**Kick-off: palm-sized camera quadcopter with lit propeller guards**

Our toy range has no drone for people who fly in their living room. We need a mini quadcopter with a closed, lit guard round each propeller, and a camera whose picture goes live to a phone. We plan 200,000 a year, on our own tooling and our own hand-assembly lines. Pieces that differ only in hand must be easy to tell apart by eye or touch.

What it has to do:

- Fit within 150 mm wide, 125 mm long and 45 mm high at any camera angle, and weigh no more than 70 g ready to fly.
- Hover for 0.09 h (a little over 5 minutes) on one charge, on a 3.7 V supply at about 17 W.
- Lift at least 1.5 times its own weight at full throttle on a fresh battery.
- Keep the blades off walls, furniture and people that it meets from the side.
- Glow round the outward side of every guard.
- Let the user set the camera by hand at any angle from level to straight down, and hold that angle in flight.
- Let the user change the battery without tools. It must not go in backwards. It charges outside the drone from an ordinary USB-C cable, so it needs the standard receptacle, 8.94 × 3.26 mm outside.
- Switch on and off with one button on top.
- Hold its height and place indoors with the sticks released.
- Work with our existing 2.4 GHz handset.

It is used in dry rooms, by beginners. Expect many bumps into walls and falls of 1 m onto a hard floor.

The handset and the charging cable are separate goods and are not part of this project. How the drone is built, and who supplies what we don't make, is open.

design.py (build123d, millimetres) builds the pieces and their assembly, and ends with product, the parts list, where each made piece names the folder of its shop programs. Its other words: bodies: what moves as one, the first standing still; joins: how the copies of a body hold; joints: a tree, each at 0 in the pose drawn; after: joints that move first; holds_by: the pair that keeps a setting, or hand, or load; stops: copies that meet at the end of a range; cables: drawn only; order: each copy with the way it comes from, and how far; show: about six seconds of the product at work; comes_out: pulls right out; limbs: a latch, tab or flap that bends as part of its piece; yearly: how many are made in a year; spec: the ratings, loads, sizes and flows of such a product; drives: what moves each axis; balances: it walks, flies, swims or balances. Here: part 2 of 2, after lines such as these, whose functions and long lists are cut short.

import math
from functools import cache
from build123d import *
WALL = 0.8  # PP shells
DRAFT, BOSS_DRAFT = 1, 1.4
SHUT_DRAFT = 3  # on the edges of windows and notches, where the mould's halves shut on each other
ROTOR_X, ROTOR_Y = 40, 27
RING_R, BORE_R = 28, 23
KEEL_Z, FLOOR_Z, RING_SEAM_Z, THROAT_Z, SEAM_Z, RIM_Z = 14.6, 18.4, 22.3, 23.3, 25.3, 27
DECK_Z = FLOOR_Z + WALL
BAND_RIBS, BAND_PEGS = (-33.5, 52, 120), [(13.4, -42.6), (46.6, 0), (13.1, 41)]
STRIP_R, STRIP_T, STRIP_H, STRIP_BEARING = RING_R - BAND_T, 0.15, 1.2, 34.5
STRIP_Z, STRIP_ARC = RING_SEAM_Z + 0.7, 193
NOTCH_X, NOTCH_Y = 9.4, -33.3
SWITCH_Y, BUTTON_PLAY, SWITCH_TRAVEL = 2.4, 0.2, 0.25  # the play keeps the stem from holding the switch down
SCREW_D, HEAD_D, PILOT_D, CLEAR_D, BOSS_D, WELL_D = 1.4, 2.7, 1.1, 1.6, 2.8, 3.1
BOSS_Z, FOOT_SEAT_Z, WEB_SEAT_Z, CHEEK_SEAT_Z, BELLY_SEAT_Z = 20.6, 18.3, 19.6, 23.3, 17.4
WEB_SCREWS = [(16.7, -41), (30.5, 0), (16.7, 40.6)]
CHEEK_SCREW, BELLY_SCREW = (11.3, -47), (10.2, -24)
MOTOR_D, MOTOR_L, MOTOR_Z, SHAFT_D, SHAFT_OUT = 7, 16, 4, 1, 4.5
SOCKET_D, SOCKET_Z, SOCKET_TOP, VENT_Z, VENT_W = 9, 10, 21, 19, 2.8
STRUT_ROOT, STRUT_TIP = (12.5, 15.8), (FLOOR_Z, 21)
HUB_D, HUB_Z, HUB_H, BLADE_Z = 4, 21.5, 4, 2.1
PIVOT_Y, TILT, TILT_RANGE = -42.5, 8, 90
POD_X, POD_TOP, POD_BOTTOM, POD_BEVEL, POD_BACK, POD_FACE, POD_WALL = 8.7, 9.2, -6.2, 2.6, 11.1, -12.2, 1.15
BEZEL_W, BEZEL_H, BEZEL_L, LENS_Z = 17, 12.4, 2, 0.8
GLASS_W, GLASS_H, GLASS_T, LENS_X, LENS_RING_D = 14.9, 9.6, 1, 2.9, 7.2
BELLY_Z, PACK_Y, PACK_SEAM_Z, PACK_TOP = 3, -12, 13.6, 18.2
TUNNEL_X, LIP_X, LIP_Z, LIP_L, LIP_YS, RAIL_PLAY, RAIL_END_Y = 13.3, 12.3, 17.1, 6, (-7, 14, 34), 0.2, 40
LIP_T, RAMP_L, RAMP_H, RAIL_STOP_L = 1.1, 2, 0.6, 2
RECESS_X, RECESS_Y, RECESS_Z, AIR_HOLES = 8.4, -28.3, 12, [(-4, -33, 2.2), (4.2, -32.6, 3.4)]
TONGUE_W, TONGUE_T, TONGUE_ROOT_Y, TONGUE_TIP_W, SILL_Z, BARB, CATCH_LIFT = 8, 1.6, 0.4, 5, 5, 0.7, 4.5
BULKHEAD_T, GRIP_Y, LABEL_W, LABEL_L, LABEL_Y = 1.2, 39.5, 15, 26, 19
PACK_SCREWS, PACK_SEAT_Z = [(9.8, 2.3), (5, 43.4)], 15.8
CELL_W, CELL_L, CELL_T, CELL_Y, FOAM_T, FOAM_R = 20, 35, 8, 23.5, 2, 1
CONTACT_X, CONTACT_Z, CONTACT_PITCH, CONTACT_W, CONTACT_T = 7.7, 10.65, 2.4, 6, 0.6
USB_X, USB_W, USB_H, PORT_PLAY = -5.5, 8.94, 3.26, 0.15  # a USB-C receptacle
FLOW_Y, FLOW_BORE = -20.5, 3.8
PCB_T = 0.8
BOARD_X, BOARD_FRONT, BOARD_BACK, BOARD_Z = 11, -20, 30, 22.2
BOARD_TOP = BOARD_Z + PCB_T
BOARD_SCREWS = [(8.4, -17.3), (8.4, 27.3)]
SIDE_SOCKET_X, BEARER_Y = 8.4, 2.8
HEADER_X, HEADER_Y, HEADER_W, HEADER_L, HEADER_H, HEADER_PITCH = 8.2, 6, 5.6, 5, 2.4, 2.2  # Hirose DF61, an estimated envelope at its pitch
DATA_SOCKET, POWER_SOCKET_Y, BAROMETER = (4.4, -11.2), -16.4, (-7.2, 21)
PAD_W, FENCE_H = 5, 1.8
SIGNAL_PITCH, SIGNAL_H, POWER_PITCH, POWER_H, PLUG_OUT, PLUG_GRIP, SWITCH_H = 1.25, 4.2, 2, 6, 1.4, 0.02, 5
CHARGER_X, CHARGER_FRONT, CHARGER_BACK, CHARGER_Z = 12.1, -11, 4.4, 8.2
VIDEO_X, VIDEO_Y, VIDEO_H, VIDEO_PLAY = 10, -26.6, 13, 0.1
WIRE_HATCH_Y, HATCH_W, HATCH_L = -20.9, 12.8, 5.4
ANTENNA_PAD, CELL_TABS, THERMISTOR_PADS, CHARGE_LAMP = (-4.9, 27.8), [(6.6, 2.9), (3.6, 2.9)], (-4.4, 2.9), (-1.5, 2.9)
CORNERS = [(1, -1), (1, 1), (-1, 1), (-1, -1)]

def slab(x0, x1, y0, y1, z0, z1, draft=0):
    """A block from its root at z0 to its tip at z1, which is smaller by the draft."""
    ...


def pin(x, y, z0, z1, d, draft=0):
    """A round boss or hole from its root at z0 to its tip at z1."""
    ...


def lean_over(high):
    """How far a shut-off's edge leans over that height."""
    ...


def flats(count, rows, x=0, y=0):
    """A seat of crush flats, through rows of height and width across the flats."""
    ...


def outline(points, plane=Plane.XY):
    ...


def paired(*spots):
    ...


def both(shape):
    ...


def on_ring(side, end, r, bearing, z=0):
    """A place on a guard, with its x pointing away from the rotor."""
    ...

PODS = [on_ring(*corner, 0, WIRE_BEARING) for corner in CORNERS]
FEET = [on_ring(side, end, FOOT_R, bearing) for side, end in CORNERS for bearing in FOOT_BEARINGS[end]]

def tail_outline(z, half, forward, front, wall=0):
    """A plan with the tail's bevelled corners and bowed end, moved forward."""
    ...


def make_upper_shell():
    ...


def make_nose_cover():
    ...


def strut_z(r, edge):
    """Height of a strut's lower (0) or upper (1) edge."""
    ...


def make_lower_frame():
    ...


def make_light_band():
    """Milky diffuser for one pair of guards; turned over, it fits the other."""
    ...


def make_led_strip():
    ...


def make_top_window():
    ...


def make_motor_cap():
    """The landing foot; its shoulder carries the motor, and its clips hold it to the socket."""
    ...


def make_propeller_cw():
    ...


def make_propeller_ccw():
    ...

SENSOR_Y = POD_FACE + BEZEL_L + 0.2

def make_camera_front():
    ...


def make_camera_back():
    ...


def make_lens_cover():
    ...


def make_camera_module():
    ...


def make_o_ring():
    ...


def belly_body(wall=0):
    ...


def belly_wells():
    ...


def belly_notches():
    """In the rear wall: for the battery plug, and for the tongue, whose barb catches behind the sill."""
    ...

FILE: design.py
def make_belly_cover():
    floor = BELLY_Z + WALL
    with BuildPart() as belly:
        add(belly_body())
        add(belly_body(WALL), mode=Mode.SUBTRACT)
        add([pin(*spot, floor - 0.2, FLOOR_Z, WELL_D + 2, 0.6) for spot in paired(BELLY_SCREW)])
        add([slab(side * BELLY_SCREW[0], side * 16, BELLY_SCREW[1] - 2.3, BELLY_SCREW[1] + 2.3, floor - 0.2, KEEL_Z, 0.6) & belly_body(WALL / 2) for side in (1, -1)])
        # The flow sensor's seat, and two ribs that set it square
        add(pin(0, FLOW_Y, floor - 0.2, floor + 2.2, 5.7))
        add([slab(side * 3.1, side * 4.1, FLOW_Y + 1.6, FLOW_Y + 3, floor - 0.2, floor + 3.5, DRAFT) for side in (1, -1)])
        # The battery plug's flange drops in behind two ribs, one tied to the side wall and one to the rear wall
        add([slab(CONTACT_X + side * 2.75, x, PACK_Y - 3.2, PACK_Y - 1.95, floor - 0.2, CONTACT_Z + 1.8, 0.6) & belly_body(WALL / 2) for side, x in ((1, 16), (-1, CONTACT_X - 4.2))])
        add(slab(CONTACT_X - 4.65, CONTACT_X - 3.6, PACK_Y - 4.2, PACK_Y - 0.4, floor - 0.2, CONTACT_Z + 1.8, 0.6))
        add(slab(CONTACT_X - 0.5, CONTACT_X + 0.5, PACK_Y - 3.5, PACK_Y - 0.5, floor - 0.2, CONTACT_Z - 1.85, 0.6))
        add([*belly_notches(), *belly_wells(), flats(8, ((0, FLOW_BORE), (floor + 1.9, FLOW_BORE), (floor + 2.3, FLOW_BORE + 0.4)), 0, FLOW_Y), *[pin(*spot, KEEL_Z, DECK_Z, CLEAR_D) for spot in paired(BELLY_SCREW)]], mode=Mode.SUBTRACT)
        add([pin(x, y, RECESS_Z - 1, KEEL_Z, d) for x, y, d in AIR_HOLES], mode=Mode.SUBTRACT)  # air comes in here, passes the video module and leaves over the camera
    return belly.part


def pack_body(wall=0):
    body = Solid.make_loft([tail_outline(BELLY_Z + wall, 13.2 + 0.1 * wall, 5 - 0.38 * wall, PACK_Y + 0.2, wall), tail_outline(PACK_SEAM_Z, 14.2, 1, PACK_Y + 0.05, wall)], ruled=True)
    return body.fillet(1.4 - wall, [e for e in body.edges().group_by(Axis.Z)[0] if e.center().Y > PACK_Y + 3])


PORT_EDGES = (USB_X - USB_W / 2 - PORT_PLAY, USB_X + USB_W / 2 + PORT_PLAY, CONTACT_X - CONTACT_W / 2 - PORT_PLAY, CONTACT_X + CONTACT_W / 2 + PORT_PLAY)
PORT_SILL_Z = CHARGER_Z + PCB_T - PORT_PLAY
CELL_FRONT, CELL_TOP = CELL_Y - CELL_L / 2, BELLY_Z + WALL + CELL_T


def case_notches():
    """In the front wall: for the charge board's two sockets, round which the lid's apron closes it, and for the tongue."""
    half = TONGUE_W / 2 + 1
    notches = ((PORT_EDGES[0], PORT_EDGES[3], PORT_SILL_Z), (-half, half, BELLY_Z + WALL / 2))
    return [slab(x0, x1, PACK_Y - 1, CHARGER_FRONT + 0.2, z, KEEL_Z, -SHUT_DRAFT) for x0, x1, z in notches]


def make_battery_case():
    floor, half, barb_y = BELLY_Z + WALL, TONGUE_W / 2, PACK_Y - WALL - 0.5
    boss_x, boss_y = PACK_SCREWS[0]
    with BuildPart() as case:
        add(pack_body())
        add(pack_body(WALL), mode=Mode.SUBTRACT)
        add([pin(*spot, floor - 0.2, PACK_SEAM_Z, BOSS_D + 0.2, 0.6) for spot in paired(*PACK_SCREWS)])
        # Ribs round the cell and under the charge board
        for side in (1, -1):
            add([slab(side * (CELL_W / 2 + 0.2), side * 15, y - 0.5, y + 0.5, floor - 0.2, floor + 3.6, DRAFT) & pack_body(WALL / 2) for y in (CELL_Y - 10, CELL_Y + 10)])
            add(slab(side * 10.6, side * 11.6, CHARGER_FRONT - 0.4, boss_y, floor - 0.2, CHARGER_Z, 0.6))
        add(slab(-3, 3, CELL_Y + CELL_L / 2 + 0.2, CELL_Y + CELL_L / 2 + 1.3, floor - 0.2, floor + 2.8))
        # A bulkhead takes the cell's whole front face in a crash; it is tied to both side walls, both bosses and the tongue's chamber, and notched for the leads
        add(slab(-15, 15, CELL_FRONT - 0.1 - BULKHEAD_T - 0.1, CELL_FRONT - 0.1, floor - 0.2, CELL_TOP, 0.5) & pack_body(WALL / 2))
        add([slab(x - 0.5, x + 0.5, y + 1, CELL_FRONT - 1, floor - 0.2, CELL_TOP - 0.2, 0.5) for x, y in paired((boss_x, boss_y))])
        add([slab(x - 0.6, x + 0.6, CELL_FRONT - 2, CELL_FRONT, CELL_TOP - 1.6, CELL_TOP + 1) for x, _ in CELL_TABS], mode=Mode.SUBTRACT)
        # The tongue has a chamber of its own, roofed by the bare middle of the charge board, so that its slits lead to nothing live
        add([slab(side * (half + 1.05), side * (half + 1.95), CHARGER_FRONT - 0.4, TONGUE_ROOT_Y + 0.5, floor - 0.2, CHARGER_Z, 0.6) for side in (1, -1)])
        add(slab(-half - 1.9, half + 1.9, TONGUE_ROOT_Y, TONGUE_ROOT_Y + 1.2, floor - 0.2, CHARGER_Z, 0.6))
        add([slab(x - 0.5, x + 0.5, TONGUE_ROOT_Y + 0.5, CELL_FRONT - 1, floor - 0.2, z, 0.6) for x, z in ((-half, CHARGER_Z), (0, CHARGER_Z), (half, CHARGER_Z - 2))])
        # Outside: a rim round the tongue, and a rib for the finger that draws the pack out
        add(slab(-half - 2, half + 2, PACK_Y + 0.8, TONGUE_ROOT_Y + 1.1, BELLY_Z + 0.1, BELLY_Z - 0.3, 20))
        add(slab(-4, 4, GRIP_Y - 0.7, GRIP_Y + 0.7, BELLY_Z + 0.1, BELLY_Z - 0.6, 15))
        add([*case_notches(), slab(-half - 1, half + 1, PACK_Y, TONGUE_ROOT_Y, BELLY_Z - 1, floor + 1)], mode=Mode.SUBTRACT)
        # The tongue, its thumb ribs, and its barb with a lead-in of 30 degrees; the barb's heel stops on the charge board
        add(slab(-half, half, PACK_Y + 0.3, TONGUE_ROOT_Y + 0.6, BELLY_Z, BELLY_Z + TONGUE_T))
        add([slab(-half + 1, half - 1, y - 0.4, y + 0.4, BELLY_Z, BELLY_Z - 0.4) for y in (PACK_Y + 2.5, PACK_Y + 5, PACK_Y + 7.5)])
        barb = [(PACK_Y + 1.8, BELLY_Z + 0.5), (PACK_Y + 1.7, SILL_Z + 2.1), (PACK_Y + 0.5, SILL_Z + 2.1), (barb_y - 2.4, SILL_Z + 1.4), (barb_y - 2.4, SILL_Z + 0.5), (barb_y - 0.3, SILL_Z - BARB),
                (barb_y, SILL_Z - BARB), (barb_y, SILL_Z + 0.2), (PACK_Y + 0.3, SILL_Z + 0.2), (PACK_Y + 0.3, BELLY_Z + 0.5)]
        extrude(outline(barb, Plane.YZ), TONGUE_TIP_W / 2, both=True)
        add([pin(*spot, PACK_SEAM_Z - 5, PACK_SEAM_Z, PILOT_D) for spot in paired(*PACK_SCREWS)], mode=Mode.SUBTRACT)
    return case.part


def lid_body(wall=0):
    """The lid's raised middle; with a wall, the room in it."""
    return Solid.make_loft([tail_outline(z, LIP_X - RAIL_PLAY - lean, 0.95 + 1.5 * lean, PACK_Y + 0.05 + lean, wall) for z, lean in ((PACK_SEAM_Z - wall, 0), (PACK_TOP - wall, 0.08))], ruled=True)


def lid_wells():
    return [pin(*spot, PACK_SEAT_Z, FLOOR_Z, WELL_D - 0.2, -BOSS_DRAFT) for spot in paired(*PACK_SCREWS)]


def make_battery_lid():
    rail_x, rail_z, nose = TUNNEL_X - RAIL_PLAY, LIP_Z + RAIL_PLAY, PACK_Y + 0.6
    with BuildPart() as lid:
        loft([Face(tail_outline(PACK_SEAM_Z + rise, 14.2, 0.9, PACK_Y + 0.05, lean)) for rise, lean in ((0, 0), (WALL, 0.03))], ruled=True)
        add(lid_body())
        rail = [(rail_x - 1, nose), (rail_x, nose + 1.4), (rail_x, RAIL_END_Y)]
        extrude(outline([*rail, *[(-x, y) for x, y in rail[::-1]]], Plane.XY.offset(rail_z)), PACK_TOP - rail_z, taper=DRAFT)
        # A ramp under each rail's nose, and a stop in each groove that meets the first lip if the pack comes tail first
        ramp = outline([(nose, rail_z), (nose + RAMP_L + 0.5, rail_z), (nose, rail_z + RAMP_H - 0.15)], Plane.YZ.offset(LIP_X - RAIL_PLAY - 0.05))
        add(both(Solid.extrude(ramp, (2, 0, 0))), mode=Mode.SUBTRACT)
        add([slab(side * (LIP_X - 0.6), side * (rail_x + 0.06), RAIL_END_Y - RAIL_STOP_L, RAIL_END_Y + 0.1, PACK_SEAM_Z + WALL - 0.1, PACK_TOP, 0.6) for side in (1, -1)])
        add(lid_body(WALL), mode=Mode.SUBTRACT)
        add([pin(*spot, PACK_SEAM_Z, PACK_TOP - 0.2, WELL_D + 1.4, -0.6) & lid_body(WALL / 2) for spot in paired(*PACK_SCREWS)])
        add([slab(side * 11.15, side * 12.05, CHARGER_FRONT + 1, -2, PACK_TOP - 0.2, CHARGER_Z + PCB_T, 0.6) for side in (1, -1)])  # they hold the charge board down
        add([slab(-6, 6, y - 0.45, y + 0.45, PACK_TOP - 0.2, CELL_TOP + 0.7 * FOAM_T, 0.6) for y in (CELL_Y - 8, CELL_Y + 8)])  # they press the cell's foam
        # The apron closes the front wall over and between the two sockets
        flare = lean_over(USB_H + 2 * PORT_PLAY) - 0.05
        add([slab(x0, x1, PACK_Y + 0.07, CHARGER_FRONT - 0.08, PACK_SEAM_Z + 0.2, z, 0.6) for x0, x1, z in
             ((PORT_EDGES[0] - flare, PORT_EDGES[3] + flare, CHARGER_Z + PCB_T + USB_H + PORT_PLAY), (PORT_EDGES[1], PORT_EDGES[2], PORT_SILL_Z))])
        # The label's recess, and the dimple that the charging lamp shines through
        add([slab(-LABEL_W / 2, LABEL_W / 2, LABEL_Y - LABEL_L / 2, LABEL_Y + LABEL_L / 2, PACK_TOP - 0.1, FLOOR_Z), pin(*CHARGE_LAMP, PACK_TOP - 0.3, FLOOR_Z, 1.4)], mode=Mode.SUBTRACT)
        add(lid_wells(), mode=Mode.SUBTRACT)
        add([pin(*spot, PACK_SEAM_Z, FLOOR_Z, CLEAR_D) for spot in paired(*PACK_SCREWS)], mode=Mode.SUBTRACT)
    return lid.part


def make_cell():
    with BuildPart() as cell:
        Box(CELL_W, CELL_L, CELL_T, align=(Align.CENTER, Align.CENTER, Align.MIN))
        fillet(cell.edges().filter_by(Axis.Y), 1.5)
    return cell.part


def make_thermistor():
    with BuildPart() as bead:
        Box(1.8, 3.6, 0.6, align=(Align.CENTER, Align.MIN, Align.MIN))
    return bead.part


def foam_pad(w, length, t):
    with BuildPart() as pad:
        with BuildSketch():
            RectangleRounded(w, length, FOAM_R)
        extrude(amount=t)
    return pad.part


def make_cell_foam():
    return foam_pad(14, 24, FOAM_T)


def make_barometer_foam():
    """Open-cell and without adhesive: it fills the gap under the board, where the barometer sinks into it and breathes through it."""
    return foam_pad(PAD_W, PAD_W, BOARD_Z - DECK_Z)


def make_flight_board():
    with BuildPart() as board:
        with BuildSketch():
            with Locations((0, (BOARD_FRONT + BOARD_BACK) / 2)):
                RectangleRounded(2 * BOARD_X, BOARD_BACK - BOARD_FRONT, 2)
            with Locations(*paired(*BOARD_SCREWS)):
                Circle(CLEAR_D / 2, mode=Mode.SUBTRACT)
        extrude(amount=PCB_T)
    return board.part


# The charge board's rear corners are cut back to clear the front bosses
CHARGER_STEP = (PACK_SCREWS[0][0] - 1.7, PACK_SCREWS[0][1] - 1.6)
CHARGER_EDGE = [(CHARGER_X, CHARGER_FRONT), (CHARGER_X, CHARGER_STEP[1]), (CHARGER_STEP[0] + 0.8, CHARGER_STEP[1]), (CHARGER_STEP[0], CHARGER_STEP[1] + 0.8), (CHARGER_STEP[0], CHARGER_BACK)]
CHARGER_OUTLINE = [*CHARGER_EDGE, *[(-x, y) for x, y in CHARGER_EDGE[::-1]]]


def make_charge_board():
    with BuildPart() as board:
        extrude(outline(CHARGER_OUTLINE), PCB_T, dir=(0, 0, 1))
    return board.part


def socket(w, deep, high):
    """A shrouded header with a keyway."""
    with BuildPart() as part:
        Box(w, deep, high, align=(Align.CENTER, Align.CENTER, Align.MIN))
        add([slab(0.5 - w / 2, w / 2 - 0.5, 0.5 - deep / 2, deep / 2 - 0.5, 1, high), slab(-0.5, 0.5, 0, deep, high - 2, high)], mode=Mode.SUBTRACT)
    return part.part


def plug(w, deep, high):
    with BuildPart() as part:
        add([slab(0.5 - w / 2, w / 2 - 0.5, 0.5 - deep / 2 - PLUG_GRIP, deep / 2 - 0.5 + PLUG_GRIP, 1, high + PLUG_OUT), slab(-0.4, 0.4, 0, deep / 2, high - 1.8, high + PLUG_OUT)])
        add(slab(-w / 2, w / 2, -deep / 2, deep / 2, high + PLUG_OUT - 0.6, high + PLUG_OUT))
    return part.part


def make_motor_header():
    """A low header, open at the top; the leads leave over its sill, toward -y, and a rib keys the plug."""
    x, y = HEADER_W / 2 - 0.7, HEADER_L / 2 - 0.5
    with BuildPart() as header:
        Box(HEADER_W, HEADER_L, HEADER_H, align=(Align.CENTER, Align.CENTER, Align.MIN))
        add([slab(-x, x, -y, y, 0.4, HEADER_H), slab(-x, x, -HEADER_L, 0, 1.2, HEADER_H)], mode=Mode.SUBTRACT)
        add(slab(-0.3, 0.3, y - 1, y, 0.4, HEADER_H))
    return header.part


def make_motor_plug():
    x, y = HEADER_W / 2 - 0.7, HEADER_L / 2 - 0.5
    with BuildPart() as part:
        add([slab(-x - PLUG_GRIP, x + PLUG_GRIP, -y, y, 0.4, HEADER_H), slab(-x, x, -HEADER_L / 2 - 0.3, 0, 1.2, HEADER_H)])
        add(slab(-0.4, 0.4, y - 1.1, y, 0, HEADER_H), mode=Mode.SUBTRACT)
    return part.part


# Molex PicoBlade 2 and 4 way; the A30 power connector is an estimated envelope at its 2 mm pitch
LEAD, DATA, POWER = (SIGNAL_PITCH + 3, 3.2, SIGNAL_H), (3 * SIGNAL_PITCH + 3, 3.2, SIGNAL_H), (POWER_PITCH + 3.9, 4.5, POWER_H)


def make_power_switch():
    with BuildPart() as switch:
        Box(4.5, 4.5, 3.2, align=(Align.CENTER, Align.CENTER, Align.MIN))
        with GridLocations(6, 3, 2, 2):
            Box(1.6, 0.7, 0.3, align=(Align.CENTER, Align.CENTER, Align.MIN))
        add(pin(0, 0, 1 - SWITCH_TRAVEL, 4, 2.5), mode=Mode.SUBTRACT)
    return switch.part


def make_switch_plunger():
    with BuildPart() as plunger:
        add(pin(0, 0, 1, SWITCH_H, 2.4))
    return plunger.part


def make_battery_plug():
    """Two blades in a nylon block, about the middle of its mating face."""
    with BuildPart() as block:
        add([slab(-2.7, 2.7, -4, 0, -1.85, 1.85), slab(-3.5, 3.5, -1.9, -WALL - 0.15, -1.85, 1.85)])
        add([slab(x - CONTACT_T / 2, x + CONTACT_T / 2, 0, 3.5, -1.15, 1.15) for x in (-CONTACT_PITCH / 2, CONTACT_PITCH / 2)])
    return block.part


def make_battery_socket():
    with BuildPart() as block:
        add(slab(-CONTACT_W / 2, CONTACT_W / 2, 0.3, 5, CHARGER_Z + PCB_T - CONTACT_Z, 1.65))
        add([slab(x - CONTACT_T / 2, x + CONTACT_T / 2, 0, 4, -1.4, 1.4) for x in (-CONTACT_PITCH / 2, CONTACT_PITCH / 2)], mode=Mode.SUBTRACT)
    return block.part


def make_video_module():
    """An upright card behind the camera, with both faces to the air. On its back: the shield, and at the top edge the latching socket for the flex, which opens upward."""
    back = PCB_T / 2
    with BuildPart() as module:
        add([slab(-VIDEO_X, VIDEO_X, -back, back, 0, VIDEO_H), slab(-6.5, 6.5, back, back + 1.5, 1.2, VIDEO_H - 4), slab(-4, 4, back, back + 1, VIDEO_H - 3.2, VIDEO_H)])
        add(slab(-3.1, 3.1, back + 0.35, back + 0.65, VIDEO_H - 2, VIDEO_H), mode=Mode.SUBTRACT)
    return module.part


def make_flow_sensor():
    with BuildPart() as sensor:
        add([pin(0, 0, 0.3, WALL + 2.2, 4), slab(-3, 3, -3, 3, WALL + 2.2, 4.6), slab(-4, 4, -4, 4, 4.6, 5.4)])
    return sensor.part


def make_motor():
    """Can with its end cap, bushes and fixed magnet."""
    r, bore = MOTOR_D / 2, SHAFT_D / 2 + 0.02
    with BuildPart() as motor:
        with BuildSketch(Plane.XZ):
            Polygon((0, 0), (r, 0), (r, MOTOR_L - 0.2), (r - 0.2, MOTOR_L), (1.2, MOTOR_L), (1.2, MOTOR_L + 0.6), (bore, MOTOR_L + 0.6), (bore, 3.85),
                    (2.3, 3.85), (2.3, MOTOR_L - 1), (r - 0.35, MOTOR_L - 1), (r - 0.35, 1.95), (0, 1.95), align=None)
        revolve(axis=Axis.Z)
    return motor.part


def make_motor_rotor():
    """Shaft, commutator and bell winding."""
    top, r = MOTOR_L + SHAFT_OUT, SHAFT_D / 2
    with BuildPart() as rotor:
        with BuildSketch(Plane.XZ):
            Polygon((0, 2), (1, 2), (1, 3), (2.95, 3), (2.95, MOTOR_L - 1.5), (2.5, MOTOR_L - 1.5), (2.5, 3.8), (r, 3.8), (r, top - 0.1), (r - 0.1, top), (0, top), align=None)
        revolve(axis=Axis.Z)
    return rotor.part


def make_screw(length):
    r, head = SCREW_D / 2, HEAD_D / 2
    with BuildPart() as screw:
        with BuildSketch(Plane.XZ):
            Polygon((0, -length), (0.15, -length), (r, 1.1 - length), (r, 0), (head, 0), (head, 0.65), (head - 0.4, 1.15), (0, 1.15), align=None)
        revolve(axis=Axis.Z)
        add([slab(-0.75, 0.75, -0.18, 0.18, 0.5, 2), slab(-0.18, 0.18, -0.75, 0.75, 0.5, 2)], mode=Mode.SUBTRACT)
    return screw.part


POD = Location((0, PIVOT_Y, SEAM_Z), (TILT, 0, 0))
THERMISTOR = Pos(THERMISTOR_PADS[0], CELL_FRONT + 1, CELL_TOP)
CONTACTS = Pos(CONTACT_X, PACK_Y, CONTACT_Z)
MOTOR_HEADERS = [Location((side * HEADER_X, end * HEADER_Y, BOARD_TOP), (0, 0, 90 * side)) for side, end in CORNERS]
LEAD_SOCKETS = [Location((side * SIDE_SOCKET_X, 0, BOARD_TOP), (0, 0, 90 * side)) for side in (1, -1)]
DATA_SOCKETS = [Pos(*spot, BOARD_TOP) for spot in paired(DATA_SOCKET)]
POWER_SOCKET = Pos(0, POWER_SOCKET_Y, BOARD_TOP)
BLADE_BEARINGS = (51, 153, 160, 5)  # diagonal propellers have the same hand

if __name__ == "__main__":
    up = Rot(180, 0, 0)
    motor, rotor, cap, band, strip, o_ring = make_motor(), make_motor_rotor(), make_motor_cap(), make_light_band(), make_led_strip(), make_o_ring()
    cw, ccw, short_screw, screw, long_screw = make_propeller_cw(), make_propeller_ccw(), make_screw(4), make_screw(5), make_screw(6)
    lead_socket, lead_plug, data_socket, data_plug = socket(*LEAD), plug(*LEAD), socket(*DATA), plug(*DATA)
    motor_header, motor_plug = make_motor_header(), make_motor_plug()
    hubs = [Location((side * ROTOR_X, end * ROTOR_Y, HUB_Z), (0, 0, turn)) for (side, end), turn in zip(CORNERS, BLADE_BEARINGS)]
    short_screws = [Pos(*s, BELLY_SEAT_Z) * up for s in paired(BELLY_SCREW)] + [Pos(*s, BOARD_TOP) for s in paired(*BOARD_SCREWS)]
    screws = [Pos(*s, CHEEK_SEAT_Z) * up for s in paired(CHEEK_SCREW)] + [Pos(*s, WEB_SEAT_Z) * up for s in paired(*WEB_SCREWS)]
    long_screws = [foot * Pos(0, 0, FOOT_SEAT_Z) * up for foot in FEET] + [Pos(*s, PACK_SEAT_Z) for s in paired(*PACK_SCREWS)]
    assembly = Compound(children=[
        Location() * make_lower_frame(),  # Lower frame-1
        Location() * make_upper_shell(),  # Upper shell-1
        Location() * make_nose_cover(),  # Nose cover-1
        Location() * make_belly_cover(),  # Belly cover-1
        Location() * make_top_window(),  # Top window-1
        Pos(0, 0, RING_SEAM_Z) * band,  # Light band-1
        Pos(0, 0, SEAM_Z) * Rot(0, 180, 0) * band,  # Light band-2
        *[on_ring(*corner, 0, STRIP_BEARING, STRIP_Z) * strip for corner in CORNERS],  # LED strip
        *[pod * Pos(0, 0, MOTOR_Z) * motor for pod in PODS],  # Motor
        *[pod * Pos(0, 0, MOTOR_Z) * rotor for pod in PODS],  # Motor rotor
        *[pod * cap for pod in PODS],  # Motor cap
        *[hub * cw for hub in hubs[0::2]],  # Propeller CW
        *[hub * ccw for hub in hubs[1::2]],  # Propeller CCW
        POD * make_camera_front(),  # Camera front-1
        POD * make_camera_back(),  # Camera back-1
        POD * make_lens_cover(),  # Lens cover-1
        POD * make_camera_module(),  # Camera module-1
        *[POD * Pos(side * (POD_X + NOTCH_X) / 2, 0, 0) * Rot(0, 90, 0) * o_ring for side in (1, -1)],  # Friction ring
        Pos(0, 0, BOARD_Z) * make_flight_board(),  # Flight board-1
        Pos(0, SWITCH_Y, BOARD_TOP) * make_power_switch(),  # Power switch-1
        Pos(0, SWITCH_Y, BOARD_TOP) * make_switch_plunger(),  # Switch plunger-1
        Pos(*BAROMETER, DECK_Z) * make_barometer_foam(),  # Barometer foam-1
        *[place * motor_header for place in MOTOR_HEADERS],  # Motor header
        *[place * motor_plug for place in MOTOR_HEADERS],  # Motor plug
        *[place * lead_socket for place in LEAD_SOCKETS],  # Lead socket
        *[place * lead_plug for place in LEAD_SOCKETS],  # Lead plug
        *[place * data_socket for place in DATA_SOCKETS],  # Data socket
        *[place * data_plug for place in DATA_SOCKETS],  # Data plug
        POWER_SOCKET * socket(*POWER),  # Power socket-1
        POWER_SOCKET * plug(*POWER),  # Power plug-1
        Pos(0, VIDEO_Y, DECK_Z) * make_video_module(),  # Video module-1
        Pos(0, FLOW_Y, BELLY_Z) * make_flow_sensor(),  # Flow sensor-1
        CONTACTS * make_battery_plug(),  # Battery plug-1
        Location() * make_battery_case(),  # Battery case-1
        Location() * make_battery_lid(),  # Battery lid-1
        Pos(0, CELL_Y, BELLY_Z + WALL) * make_cell(),  # Cell-1
        Pos(0, CELL_Y, CELL_TOP) * make_cell_foam(),  # Cell foam-1
        THERMISTOR * make_thermistor(),  # Thermistor-1
        Pos(0, 0, CHARGER_Z) * make_charge_board(),  # Charge board-1
        CONTACTS * make_battery_socket(),  # Battery socket-1
        *[place * short_screw for place in short_screws],  # Short screw
        *[place * screw for place in screws],  # Screw
        *[place * long_screw for place in long_screws],  # Long screw
    ])


def copies(name, first, last):
    return [f"{name}-{k}" for k in range(first, last + 1)]


def lead(d, finish, *points):
    """A cable through (body, place, heading) points."""
    return {"d": d, "finish": finish, "through": [[body, [round(v, 2) for v in place], [round(v, 3) for v in Vector(heading).normalized()]] for body, place, heading in points]}


def fixed(*points):
    return [("frame", place, heading) for place, heading in points]


def motor_leads(k):
    """26 AWG: out of the end cap, up the pod, along the strut, through the web and over the board's edge into the plug; plus, red or white, goes to pin 1."""
    (side, end), pod, slope = CORNERS[k], PODS[k], (BORE_R - SOCKET_D / 2, 0, STRUT_TIP[0] - STRUT_ROOT[0])
    leads, plug_z = [], BOARD_TOP + HEADER_H - 0.6
    for way, colour in zip((1, -1), (("red", "blue"), ("white", "black"))[k % 2]):
        v, y = way * MOTOR_LEAD_D / 2, end * HEADER_Y - way * side * HEADER_PITCH / 2
        local = [((-0.6, v, MOTOR_Z), (0, 0, -1)), ((1.7, v, MOTOR_Z - 1.8), (1, 0, 0)), ((4, v, MOTOR_Z), (0, 0, 1)), ((4, v, 11), (0, 0, 1)),
                 ((6.2, v, strut_z(6.2, 0) + 0.7), slope), ((23, v, strut_z(23, 0) + 0.6), slope), ((26, v, 20.6), (1, 0, 0.7))]
        path = [((pod * Pos(*place)).position, Vector(heading).rotate(Axis.Z, pod.orientation.Z)) for place, heading in local]
        path += [((side * 21, end * 3.6 - way * side * 0.5, 22), (-side, end * 0.25, 0.2)), ((side * 14, y, plug_z), (-side, 0, 0)), ((side * (HEADER_X + HEADER_L / 2 + 0.3), y, plug_z), (-side, 0, 0))]
        leads.append(lead(MOTOR_LEAD_D, f"{colour} plastic", *fixed(*path)))
    return leads


def into_plug(side, y):
    top = BOARD_TOP + SIGNAL_H + PLUG_OUT
    return [((side * 12, y, top), (0, 0, 1)), ((side * (12 + SIDE_SOCKET_X) / 2, y, top + 1.8), (-side, 0, 0)), ((side * SIDE_SOCKET_X, y, top), (0, 0, -1))]

def strip_leads(k):
    """From the strip's end at the nook, along the web, to the plug that both strips of a side share; red goes to pin 1."""
    (side, end), leads = CORNERS[k], []
    start = on_ring(side, end, STRIP_R - STRIP_T - 0.2, STRIP_BEARING - STRIP_ARC / 2 + 1).position
    for way, colour in ((1, "red"), (-1, "black")):
        z, y = STRIP_Z + way * 0.3, end * 0.2 - way * side * SIGNAL_PITCH / 2
        path = [((start.X, start.Y, z), (-side, end * 0.5, 0)), ((side * BAND_PEGS[1][0], end * 2.6, z), (-side, -end * 0.3, 0)), ((side * 40, end * 1.6, z), (-side, 0, 0)),
                ((side * WEB_SCREWS[1][0], end * 3, z), (-side, 0, 0)), ((side * 22, y, 23.8), (-side, 0, 0)), ((side * 15, y, 23.8), (-side, 0, 0)), ((side * 12, y, 26.3), (0, 0, 1))]
        leads.append(lead(0.4, f"{colour} plastic", *fixed(*path, *into_plug(side, y))))
    return leads


def power_leads():
    """From the battery plug, up through the hatch, past the board's front edge and over into the power plug; red passes ahead of black under the hatch, and goes to pin 1."""
    leads = []
    for way, colour in ((1, "red"), (-1, "black")):
        top = Vector(-way * POWER_PITCH / 2, POWER_SOCKET_Y, POWER_TOP)
        rise = top + Vector(5.2, -6, 0)
        path = [((CONTACT_X + way * CONTACT_PITCH / 2, PACK_Y - 4, CONTACT_Z), FORE), ((4.6 - way * 0.5, WIRE_HATCH_Y - 1.1 - way * 0.8, FLOOR_Z), (-0.1, 0, 1)),
                (rise, UP), ((rise + top) / 2 + Vector(0, 0, 4), top - rise), (top, DOWN)]
        leads.append(lead(1.3, f"{colour} plastic", *fixed(*path)))
    return leads


def data_leads():
    """Four wires from the video module's back, and four from the flow sensor through the hatch, to their plugs."""
    leads, (socket_x, socket_y), y = [], DATA_SOCKET, BOARD_FRONT - 0.6
    for k, colour in enumerate(("red", "black", "yellow", "white")):
        pin_x, run_x, pad_z = (k - 1.5) * SIGNAL_PITCH, (k - 1.5) * 0.5, DECK_Z + VIDEO_H - 1.5 - k * SIGNAL_PITCH
        video = [((VIDEO_X - 1.7, VIDEO_Y + PCB_T / 2, pad_z), AFT), ((VIDEO_X - 1.7, y - 1, pad_z), AFT), ((socket_x + 1 + pin_x, socket_y - 3.5, DATA_TOP + 3), (-0.4, 1, 0))]
        flow = [((-4, FLOW_Y + pin_x, BELLY_Z + 5), (-1, 0, 0)), ((-6, FLOW_Y + pin_x, BELLY_Z + 7), UP), ((run_x - 4.8, y, KEEL_Z + 2), UP), ((run_x - 4.8, y, BOARD_Z), UP),
                ((run_x - socket_x, y, DATA_TOP), UP), ((run_x - socket_x, socket_y - 4.5, DATA_TOP + 3.5), AFT)]
        leads += [lead(0.45, f"{colour} plastic", *fixed(*path, ((side * socket_x + pin_x, socket_y, DATA_TOP), DOWN))) for side, path in ((1, video), (-1, flow))]
    return leads


def camera_flex():
    """Out of the pod's back, up the video module's face and over its top edge into the socket."""
    slot_z, aft, top = POD_BOTTOM + POD_WALL + 1.25, Vector(AFT).rotate(Axis.X, TILT), DECK_Z + VIDEO_H
    inside = [("camera", (POD * Pos(*place)).position, aft) for place in ((LENS_X, SENSOR_Y + 5.7, LENS_Z - 3), (0, POD_BACK - 2, slot_z), (0, POD_BACK + 0.5, slot_z))]
    # The whole loop is free, 3 mm longer than the full tilt needs; its far leg is drawn fixed
    socket_y = VIDEO_Y + PCB_T / 2 + 0.5
    loop = [((0, socket_y - 3.4, top + 1.5), UP), ((0, socket_y - 1.7, top + 3.2), AFT), ((0, socket_y, top + 1.5), DOWN), ((0, socket_y, top - 2), DOWN)]
    return lead(0.2, "#b8742a plastic", *inside, *fixed(*loop))


def cell_leads():
    """From the cell's tabs, through the bulkhead's notches and down into the charge board."""
    return [lead(1, f"{colour} plastic", ("pack", (x, CELL_FRONT, CELL_TOP - 0.6), FORE), ("pack", (x, y, CHARGER_Z), DOWN)) for (x, y), colour in zip(CELL_TABS, ("red", "black"))]


def thermistor_leads():
    (x, y), (_, start, z) = THERMISTOR_PADS, THERMISTOR.position
    paths = [(((u, start, z + 0.3), FORE), ((u, y + 2, z + 0.3), FORE), ((u, y, z - 1.7), DOWN), ((u, y, CHARGER_Z + PCB_T), DOWN)) for u in (x - 0.5, x + 0.5)]
    return [lead(0.3, "black plastic", *[("pack", *point) for point in path]) for path in paths]


def antennas():
    """Quarter-wave wires for 2.4 GHz, open at their far ends: the radio's in the tail, the video module's under the roof."""
    x, y = ANTENNA_PAD
    radio = [((x, y, BOARD_TOP), UP), ((x, y + 2.5, BOARD_TOP + 2.5), AFT), ((x, y + 13, BOARD_TOP + 2.5), AFT), ((0, y + 17.9, BOARD_TOP + 2.5), (1, 0, 0)), ((-x, y + 13, BOARD_TOP + 2.5), FORE)]
    start = Vector(1.7 - VIDEO_X, VIDEO_Y + PCB_T / 2, DECK_Z + VIDEO_H - 1.5)
    video = [(start, AFT), (start + Vector(0, 10, 3.5), AFT), (start + Vector(0, 30, 3.5), AFT)]
    return [lead(0.5, "white plastic", *fixed(*path)) for path in (radio, video)]


UP, DOWN, FORE, AFT = (0, 0, 1), (0, 0, -1), (0, -1, 0), (0, 1, 0)
DATA_TOP, POWER_TOP = BOARD_TOP + SIGNAL_H + PLUG_OUT, BOARD_TOP + POWER_H + PLUG_OUT
MOTOR_LEAD_D = 0.75
GREY = "#a6aab4 plastic"
ROTORS = ("front left", "rear left", "rear right", "front right")
MOTOR = "716 coreless DC motor 3.7 V 7.5 W, 19000 Kv, 0.52 ohm, shaft 1 mm"
SWITCH = "tactile switch 4.5 x 4.5 x 5 SMD, 2.6 N, 12 V 50 mA"
PACK = ["Battery case-1", "Battery lid-1", "Cell-1", "Cell foam-1", "Thermistor-1", "Charge board-1", "Battery socket-1", *copies("Long screw", 9, 12)]
SOCKETS = [*copies("Motor header", 1, 4), *copies("Lead socket", 1, 2), *copies("Data socket", 1, 2), "Power socket-1"]
PLUGS = [*copies("Motor plug", 1, 4), *copies("Lead plug", 1, 2), *copies("Data plug", 1, 2), "Power plug-1"]


def made(folder, material, finish):
    return {"folder": folder, "material": material, "finish": finish}


def bought(name, material, finish, grams):
    return {"bought": name, "material": material, "finish": finish, "grams": grams}


def put(names, way=None, travel=None):
    return {"put": [names] if isinstance(names, str) else names, **({"from": list(way), "travel": travel} if way else {})}


product = {
    "name": "T1 mini quadcopter with lit ring guards",
    "yearly": 200000,
    "balances": True,
    "pieces": {
        "Lower frame": made("lower_frame", "PP", GREY),
        "Upper shell": made("upper_shell", "PP", GREY),
        "Nose cover": made("nose_cover", "PP", GREY),
        "Belly cover": made("belly_cover", "PP", GREY),
        "Top window": made("top_window", "PC", "#7a7d85 plastic"),
        "Light band": made("light_band", "PC", "#55f0ff plastic"),
        "Motor cap": made("motor_cap", "PP", GREY),
        "Propeller CW": made("propeller_cw", "PP", "#3f4042 plastic"),
        "Propeller CCW": made("propeller_ccw", "PP", "#3f4042 plastic"),
        "Camera front": made("camera_front", "ABS", "#2c2d2f plastic"),
        "Camera back": made("camera_back", "ABS", "#2c2d2f plastic"),
        "Lens cover": made("lens_cover", "PC", "#3a3c40 plastic"),  # smoked and see-through, like the top window; the light band is milky and lit blue
        "Battery case": made("battery_case", "PP", GREY),
        "Battery lid": made("battery_lid", "PP", GREY),
        "Cell foam": made("cell_foam", "foam", "black foam"),
        "Barometer foam": made("barometer_foam", "foam", "black foam"),
        "Flight board": made("flight_board", "FR4", "green"),
        "Charge board": made("charge_board", "FR4", "green"),
        "Motor": bought(MOTOR, "steel", "blackened steel", 2.3),
        "Motor rotor": bought(MOTOR, "steel", "steel", 0.5),
        "LED strip": bought("flexible LED strip on clear film, 12 blue side-view LEDs, 3.7 V 40 mA, self-adhesive", "plastic", "#3070ff plastic", 0.2),
        "Camera module": bought("camera module 8 x 8, 720p, 2.8 V 0.1 W, with flex", "plastic", "black plastic", 0.5),
        "Video module": bought("2.4 GHz Wi-Fi video circuit board 3.7 V 0.7 W", "FR4", "black plastic", 1.1),
        "Flow sensor": bought("optical flow sensor module 3.7 V 20 mA", "plastic", "black plastic", 0.4),
        "Cell": bought("lithium polymer pouch cell 802035, 3.7 V 500 mAh 25 C, 50 C for 10 s", "aluminium", "aluminium", 11.5),
        "Thermistor": bought("film NTC thermistor 10 k, B 3435, on leads", "polyimide", "#b8742a plastic", 0.02),
        "Power switch": bought(SWITCH, "plastic", "black plastic", 0.1),
        "Switch plunger": bought(SWITCH, "plastic", "black plastic", 0.02),
        "Motor header": bought("DF61-2P-2.2V header, 2 way, 5 A", "PA6", "white plastic", 0.06),
        "Motor plug": bought("DF61-2S-2.2C plug, 2 way, 5 A", "PA6", "white plastic", 0.04),
        "Lead socket": bought("PicoBlade 53047-0210 header, 2 way", "PA6", "white plastic", 0.06),
        "Lead plug": bought("PicoBlade 51021-0200 plug, 2 way", "PA6", "white plastic", 0.04),
        "Data socket": bought("PicoBlade 53047-0410 header, 4 way", "PA6", "white plastic", 0.1),
        "Data plug": bought("PicoBlade 51021-0400 plug, 4 way", "PA6", "white plastic", 0.07),
        "Power socket": bought("A30 connector, male, board mount, 15 A, 30 A peak", "PA6", "white plastic", 0.15),
        "Power plug": bought("A30 connector, female, 15 A, 30 A peak", "PA6", "white plastic", 0.1),
        "Battery plug": bought("blade battery connector, 2 way male, 15 A, 25 A peak", "PA6", "black plastic", 0.2),
        "Battery socket": bought("blade battery connector, 2 way female, 15 A, 25 A peak", "PA6", "black plastic", 0.2),
        "Friction ring": {"bought": "ORING 3x1", "material": "rubber NBR"},
        "Short screw": {"bought": "TAPPING 1.4x4"},
        "Screw": {"bought": "TAPPING 1.4x5"},
        "Long screw": {"bought": "TAPPING 1.4x6"},
    },
    "bodies": {
        "frame": ["Lower frame-1"],
        **{f"{name} rotor": [f"Motor rotor-{k + 1}", f"Propeller {('CW', 'CCW')[k % 2]}-{k // 2 + 1}"] for k, name in enumerate(ROTORS)},
        "camera": ["Camera front-1", "Camera back-1", "Lens cover-1", "Camera module-1", *copies("Friction ring", 1, 2)],
        "plunger": ["Switch plunger-1"],
        "pack": PACK,
    },
    "joins": [
        *[[f"Motor-{k}", "Lower frame-1", "press"] for k in range(1, 5)],
        *[[f"Motor cap-{k}", "Lower frame-1", "snap"] for k in range(1, 5)],
        *[[f"Light band-{k}", "Lower frame-1", "press"] for k in (1, 2)],
        *[[f"Motor rotor-{k + 1}", f"Propeller {('CW', 'CCW')[k % 2]}-{k // 2 + 1}", "press"] for k in range(4)],
        *[[f"LED strip-{k + 1}", f"Light band-{k // 2 + 1}", "glue"] for k in range(4)],  # their adhesive backs
        *[[name, "Camera front-1", "glue"] for name in ("Camera back-1", "Lens cover-1", "Camera module-1")],
        *[[name, "Flight board-1", "solder"] for name in (*SOCKETS, "Power switch-1")],
        # Plugs hold by their contacts and friction ramps, and pull out by hand
        *[[plug_name, socket_name, "press"] for plug_name, socket_name in zip(PLUGS, SOCKETS)],
        *[[name, "Cell-1", "glue"] for name in ("Cell foam-1", "Thermistor-1")],  # adhesive tape
        ["Battery socket-1", "Charge board-1", "solder"],
        ["Top window-1", "Upper shell-1", "snap"],
        ["Flow sensor-1", "Belly cover-1", "press"],
    ],
    "joints": [
        *[{"name": name, "type": "hinge", "on": "frame", "moves": f"{name} rotor", "at": [side * ROTOR_X, end * ROTOR_Y, MOTOR_Z + MOTOR_L], "axis": [0, 0, 1]} for name, (side, end) in zip(ROTORS, CORNERS)],
        {"name": "tilt", "type": "hinge", "on": "frame", "moves": "camera", "at": [0, PIVOT_Y, SEAM_Z], "axis": [1, 0, 0], "range": [-TILT, TILT_RANGE - TILT], "holds_by": ["Friction ring-1", "Lower frame-1"]},
        # A finger bends the button's tab 4 degrees with about 5 N, and its stem works the plunger; the tab is drawn still
        {"name": "power", "type": "slide", "on": "frame", "moves": "plunger", "at": [0, SWITCH_Y, BOARD_TOP + SWITCH_H], "axis": [0, 0, -1], "range": [0, SWITCH_TRAVEL], "holds_by": ["Switch plunger-1", "Power switch-1"]},
        {"name": "battery", "type": "slide", "on": "frame", "moves": "pack", "at": [0, 14, LIP_Z], "axis": [0, 1, 0], "range": [0, 55], "comes_out": True, "after": {"catch": CATCH_LIFT}, "holds_by": ["Battery case-1", "Belly cover-1"]},
    ],
    "limbs": [{"name": "catch", "of": "Battery case-1", "box": [[-TONGUE_W / 2 - 0.3, PACK_Y - 4, BELLY_Z - 1], [TONGUE_W / 2 + 0.3, TONGUE_ROOT_Y - 0.1, SILL_Z + 2.4]],
               "at": [0, TONGUE_ROOT_Y, BELLY_Z + TONGUE_T / 2], "axis": [-1, 0, 0], "range": [0, CATCH_LIFT]}],
    "stops": [
        {"joint": "tilt", "at": -TILT, "between": ["Camera back-1", "Lower frame-1"]},
        {"joint": "tilt", "at": TILT_RANGE - TILT, "between": ["Camera front-1", "Lower frame-1"]},
        {"joint": "power", "at": SWITCH_TRAVEL, "between": ["Switch plunger-1", "Power switch-1"]},
        {"joint": "battery", "at": 0, "between": ["Battery case-1", "Belly cover-1"]},
    ],
    # Calculated, not measured, for 63 g in flight: it hovers at 28,700 rpm, 0.7 mN m and 1.5 A a motor, with the cans near 55 C. Full throttle on a fresh cell
    # is 38,200 rpm and 2.6 A, and lifts 1.8 times its weight; on a half-used cell with warm motors, 1.45 times.
    # The controller reads each motor's shunt through an amplifier: it allows the peak of 4 A for 0.1 s, keeps all four under 12 A, and stops them if one stays over 3 A for 0.3 s
    "drives": [{"joint": name, "by": [f"Motor-{k + 1}", f"Motor rotor-{k + 1}"], "rated": 0.0008, "peak": 0.002, "speed": 228000, "brake": False} for k, name in enumerate(ROTORS)],
    # Rails: VBAT, 3.7 V, 4.7 A in a hover and 11 A at full throttle, from the cell through its protection, the blade connector and the power leads; VSW,
    # 3.7 V and 0.45 A, which the power button latches on; 3.0 V and 60 mA from the regulator; VBUS, 5 V and 0.25 A from the USB-C inlet, for charging only.
    # Motors: Q1 to Q4 on VBAT, 2.6 A each, by their own leads to J2 to J5; U6, on 3.0 V, amplifies their shunts. LED strips: Q5 on VSW, by their leads to J6 and J7.
    # The cell's thermistor: its leads to the charger.
    # Video module: UART and VSW at J8; camera: its flex to the video module; flow sensor: I2C and VSW at J9.
    # Pin 1 of J1 to J9 is plus, and lies on its socket's own -x side; the pack's plus is its outer blade.
    # Inertial sensor, barometer, radio and power switch are on the flight board; at a second press the controller stops the motors.
    "cables": [
        *[cable for k in range(4) for cable in (*motor_leads(k), *strip_leads(k))],
        *power_leads(), *data_leads(), camera_flex(), *cell_leads(), *thermistor_leads(), *antennas(),
    ],
    "order": [
        put("Lower frame-1"),
        *[put([f"Motor-{k}", f"Motor rotor-{k}"], DOWN, 20) for k in range(1, 5)],
        put(copies("Motor cap", 1, 4), DOWN, 10),
        {"group": "belly", "steps": [put("Belly cover-1"), put("Flow sensor-1", UP, 18), put("Battery plug-1", UP, 12)]},
        put("@belly", DOWN, 20),
        put(copies("Short screw", 1, 2), DOWN, 24),
        put("Barometer foam-1", UP, 8),
        {"group": "board", "steps": [put("Flight board-1"), put(SOCKETS, UP, 8), put(["Power switch-1", "Switch plunger-1"], UP, 8)]},
        put("@board", UP, 10),
        put(copies("Short screw", 3, 6), UP, 14),
        put("Video module-1", UP, 14),
        *[step for k in (1, 2) for step in ({"group": f"lights {k}", "steps": [put(f"Light band-{k}"), put(copies("LED strip", 2 * k - 1, 2 * k), UP, 5)]}, put(f"@lights {k}", UP, 12))],
        put(PLUGS, UP, 10),
        {"group": "camera", "steps": [put("Camera front-1"), put("Camera module-1", Vector(AFT).rotate(Axis.X, TILT), 14), put("Lens cover-1", Vector(FORE).rotate(Axis.X, TILT), 5),
                                      put("Camera back-1", Vector(AFT).rotate(Axis.X, TILT), 6), put("Friction ring-1", (1, 0, 0), 5), put("Friction ring-2", (-1, 0, 0), 5)]},
        put("@camera", UP, 15),  # its flex then goes into the video module's socket from above
        put("Nose cover-1", UP, 20),
        put(copies("Screw", 1, 2), DOWN, 18),
        {"group": "top", "steps": [put("Upper shell-1"), put("Top window-1", UP, 10)]},
        put("@top", UP, 20),
        put([*copies("Screw", 3, 8), *copies("Long screw", 1, 8)], DOWN, 25),
        put([*copies("Propeller CW", 1, 2), *copies("Propeller CCW", 1, 2)], UP, 10),
        {"group": "pack", "steps": [put("Battery case-1"), put("Cell-1", UP, 12), put("Charge board-1", UP, 8), put("Battery socket-1", UP, 8), put(["Cell foam-1", "Thermistor-1"], UP, 6),
                                    put("Battery lid-1", UP, 12), put(copies("Long screw", 9, 12), UP, 10)]},
        put("@pack", AFT, 70),
    ],
    "show": [
        {"move": {"power": SWITCH_TRAVEL}, "seconds": 0.3},
        {"move": {"power": 0}, "light": True, "seconds": 0.3},
        {"move": {"tilt": 60}, "seconds": 0.8},
        {"move": {"tilt": 0}, "seconds": 0.6},
        {"move": {name: (-1, 1)[k % 2] * 3600 for k, name in enumerate(ROTORS)}, "seconds": 4, "steady": True},
    ],
    "spec": {"grams": 56, "size": [136, 110, None], "volts": 3.7, "watts": 17, "run_hours": 0.09},
}
